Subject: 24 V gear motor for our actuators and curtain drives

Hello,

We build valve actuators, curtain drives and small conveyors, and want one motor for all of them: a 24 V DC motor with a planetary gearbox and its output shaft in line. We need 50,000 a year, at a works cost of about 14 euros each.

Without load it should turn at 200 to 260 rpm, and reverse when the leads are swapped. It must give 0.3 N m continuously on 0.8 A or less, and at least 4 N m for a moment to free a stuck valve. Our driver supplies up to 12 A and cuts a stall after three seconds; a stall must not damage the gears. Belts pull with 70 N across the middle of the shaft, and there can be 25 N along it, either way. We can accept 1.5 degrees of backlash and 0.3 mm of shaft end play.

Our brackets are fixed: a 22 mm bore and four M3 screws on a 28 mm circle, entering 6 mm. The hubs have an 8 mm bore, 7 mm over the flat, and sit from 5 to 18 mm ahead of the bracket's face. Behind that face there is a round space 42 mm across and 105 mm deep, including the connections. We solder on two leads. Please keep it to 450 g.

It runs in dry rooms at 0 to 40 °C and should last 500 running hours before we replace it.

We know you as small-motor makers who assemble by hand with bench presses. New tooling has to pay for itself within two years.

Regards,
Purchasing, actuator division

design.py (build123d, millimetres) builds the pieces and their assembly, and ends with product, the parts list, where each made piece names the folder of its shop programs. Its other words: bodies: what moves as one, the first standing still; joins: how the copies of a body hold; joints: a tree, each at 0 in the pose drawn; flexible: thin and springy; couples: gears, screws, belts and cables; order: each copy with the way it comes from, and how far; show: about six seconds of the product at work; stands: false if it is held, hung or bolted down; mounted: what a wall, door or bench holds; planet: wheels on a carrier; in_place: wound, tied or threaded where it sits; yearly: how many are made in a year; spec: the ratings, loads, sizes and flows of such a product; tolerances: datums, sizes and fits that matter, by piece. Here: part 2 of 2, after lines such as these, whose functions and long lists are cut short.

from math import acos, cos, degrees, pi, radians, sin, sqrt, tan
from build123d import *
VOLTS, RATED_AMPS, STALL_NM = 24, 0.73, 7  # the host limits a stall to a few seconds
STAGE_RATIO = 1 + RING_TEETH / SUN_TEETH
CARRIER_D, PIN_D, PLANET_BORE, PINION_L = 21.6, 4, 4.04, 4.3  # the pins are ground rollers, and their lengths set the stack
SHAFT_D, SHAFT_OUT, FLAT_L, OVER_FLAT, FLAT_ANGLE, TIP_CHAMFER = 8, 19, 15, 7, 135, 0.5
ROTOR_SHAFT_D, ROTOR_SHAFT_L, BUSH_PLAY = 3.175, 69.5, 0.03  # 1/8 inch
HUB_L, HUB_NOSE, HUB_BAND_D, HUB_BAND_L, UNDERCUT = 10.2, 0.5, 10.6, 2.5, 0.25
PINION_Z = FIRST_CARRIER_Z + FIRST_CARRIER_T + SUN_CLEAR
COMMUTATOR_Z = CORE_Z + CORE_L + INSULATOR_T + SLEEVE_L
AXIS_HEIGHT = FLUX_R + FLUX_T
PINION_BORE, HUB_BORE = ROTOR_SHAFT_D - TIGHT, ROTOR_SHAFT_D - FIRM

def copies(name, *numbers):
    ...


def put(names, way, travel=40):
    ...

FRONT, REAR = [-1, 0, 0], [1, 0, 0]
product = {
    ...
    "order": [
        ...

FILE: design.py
        put(["Ring gear-1"], FRONT),
        put(["Separator washer-1"], FRONT),  # through the seated ring, whose teeth centre it
        put(["@first stage"], FRONT),
        put(["Separator washer-2"], FRONT),
        put(["@head"], FRONT),
        put(copies("Case screw", 1, 2, 3, 4), FRONT, 55),
        put(["Label-1"], [0, 0, 1]),
    ],
    "show": [{"move": {"rotor": 360 * STAGE_RATIO**2}, "seconds": 4, "steady": True},
             {"move": {"rotor": 180 * STAGE_RATIO**2}, "seconds": 2, "steady": True}],
    "stands": False,
    "mounted": ["Front flange-1"],
    "tolerances": {  # pinion and commutator hold on the ground shaft by their fits alone
        "Rotor shaft": {"features": [{"at": [ROTOR_SHAFT_D / 2, 0, z], "size": "h5"} for z in (PINION_L / 2, COMMUTATOR_Z - PINION_Z)]},
        "Pinion": {"features": [{"at": [PINION_BORE / 2, 0, PINION_L / 2], "size": "H6"}]},
        "Commutator hub": {"features": [{"at": [HUB_BORE / 2, 0, HUB_L / 2], "size": "H6"}]},
    },
    "spec": {
        "volts": VOLTS, "watts": VOLTS * RATED_AMPS, "grams": 431, "size": [114, 37.6, 37.6],
        "mates": [["Front flange-1", "PCD 28"], ["Front flange-1", "M3"], ["Front flange-1", "pilot 22"], ["Output shaft-1", "D shaft 8"]],
        "work": [{"drive": "rotor", "by": "motor", "out": "output", "travel": 360 / STAGE_RATIO**2, "newtons": 500, "rated": 24}],
        "loads": [{"joint": "output", "newton_metres": STALL_NM},
                  {"on": "Output shaft-1", "newtons": 80, "way": [0, 0, -1], "at": [-SHAFT_OUT / 2, 0, AXIS_HEIGHT]},
                  {"on": "Output shaft-1", "newtons": 30, "way": REAR, "at": [-SHAFT_OUT, 0, AXIS_HEIGHT]}],
    },
}
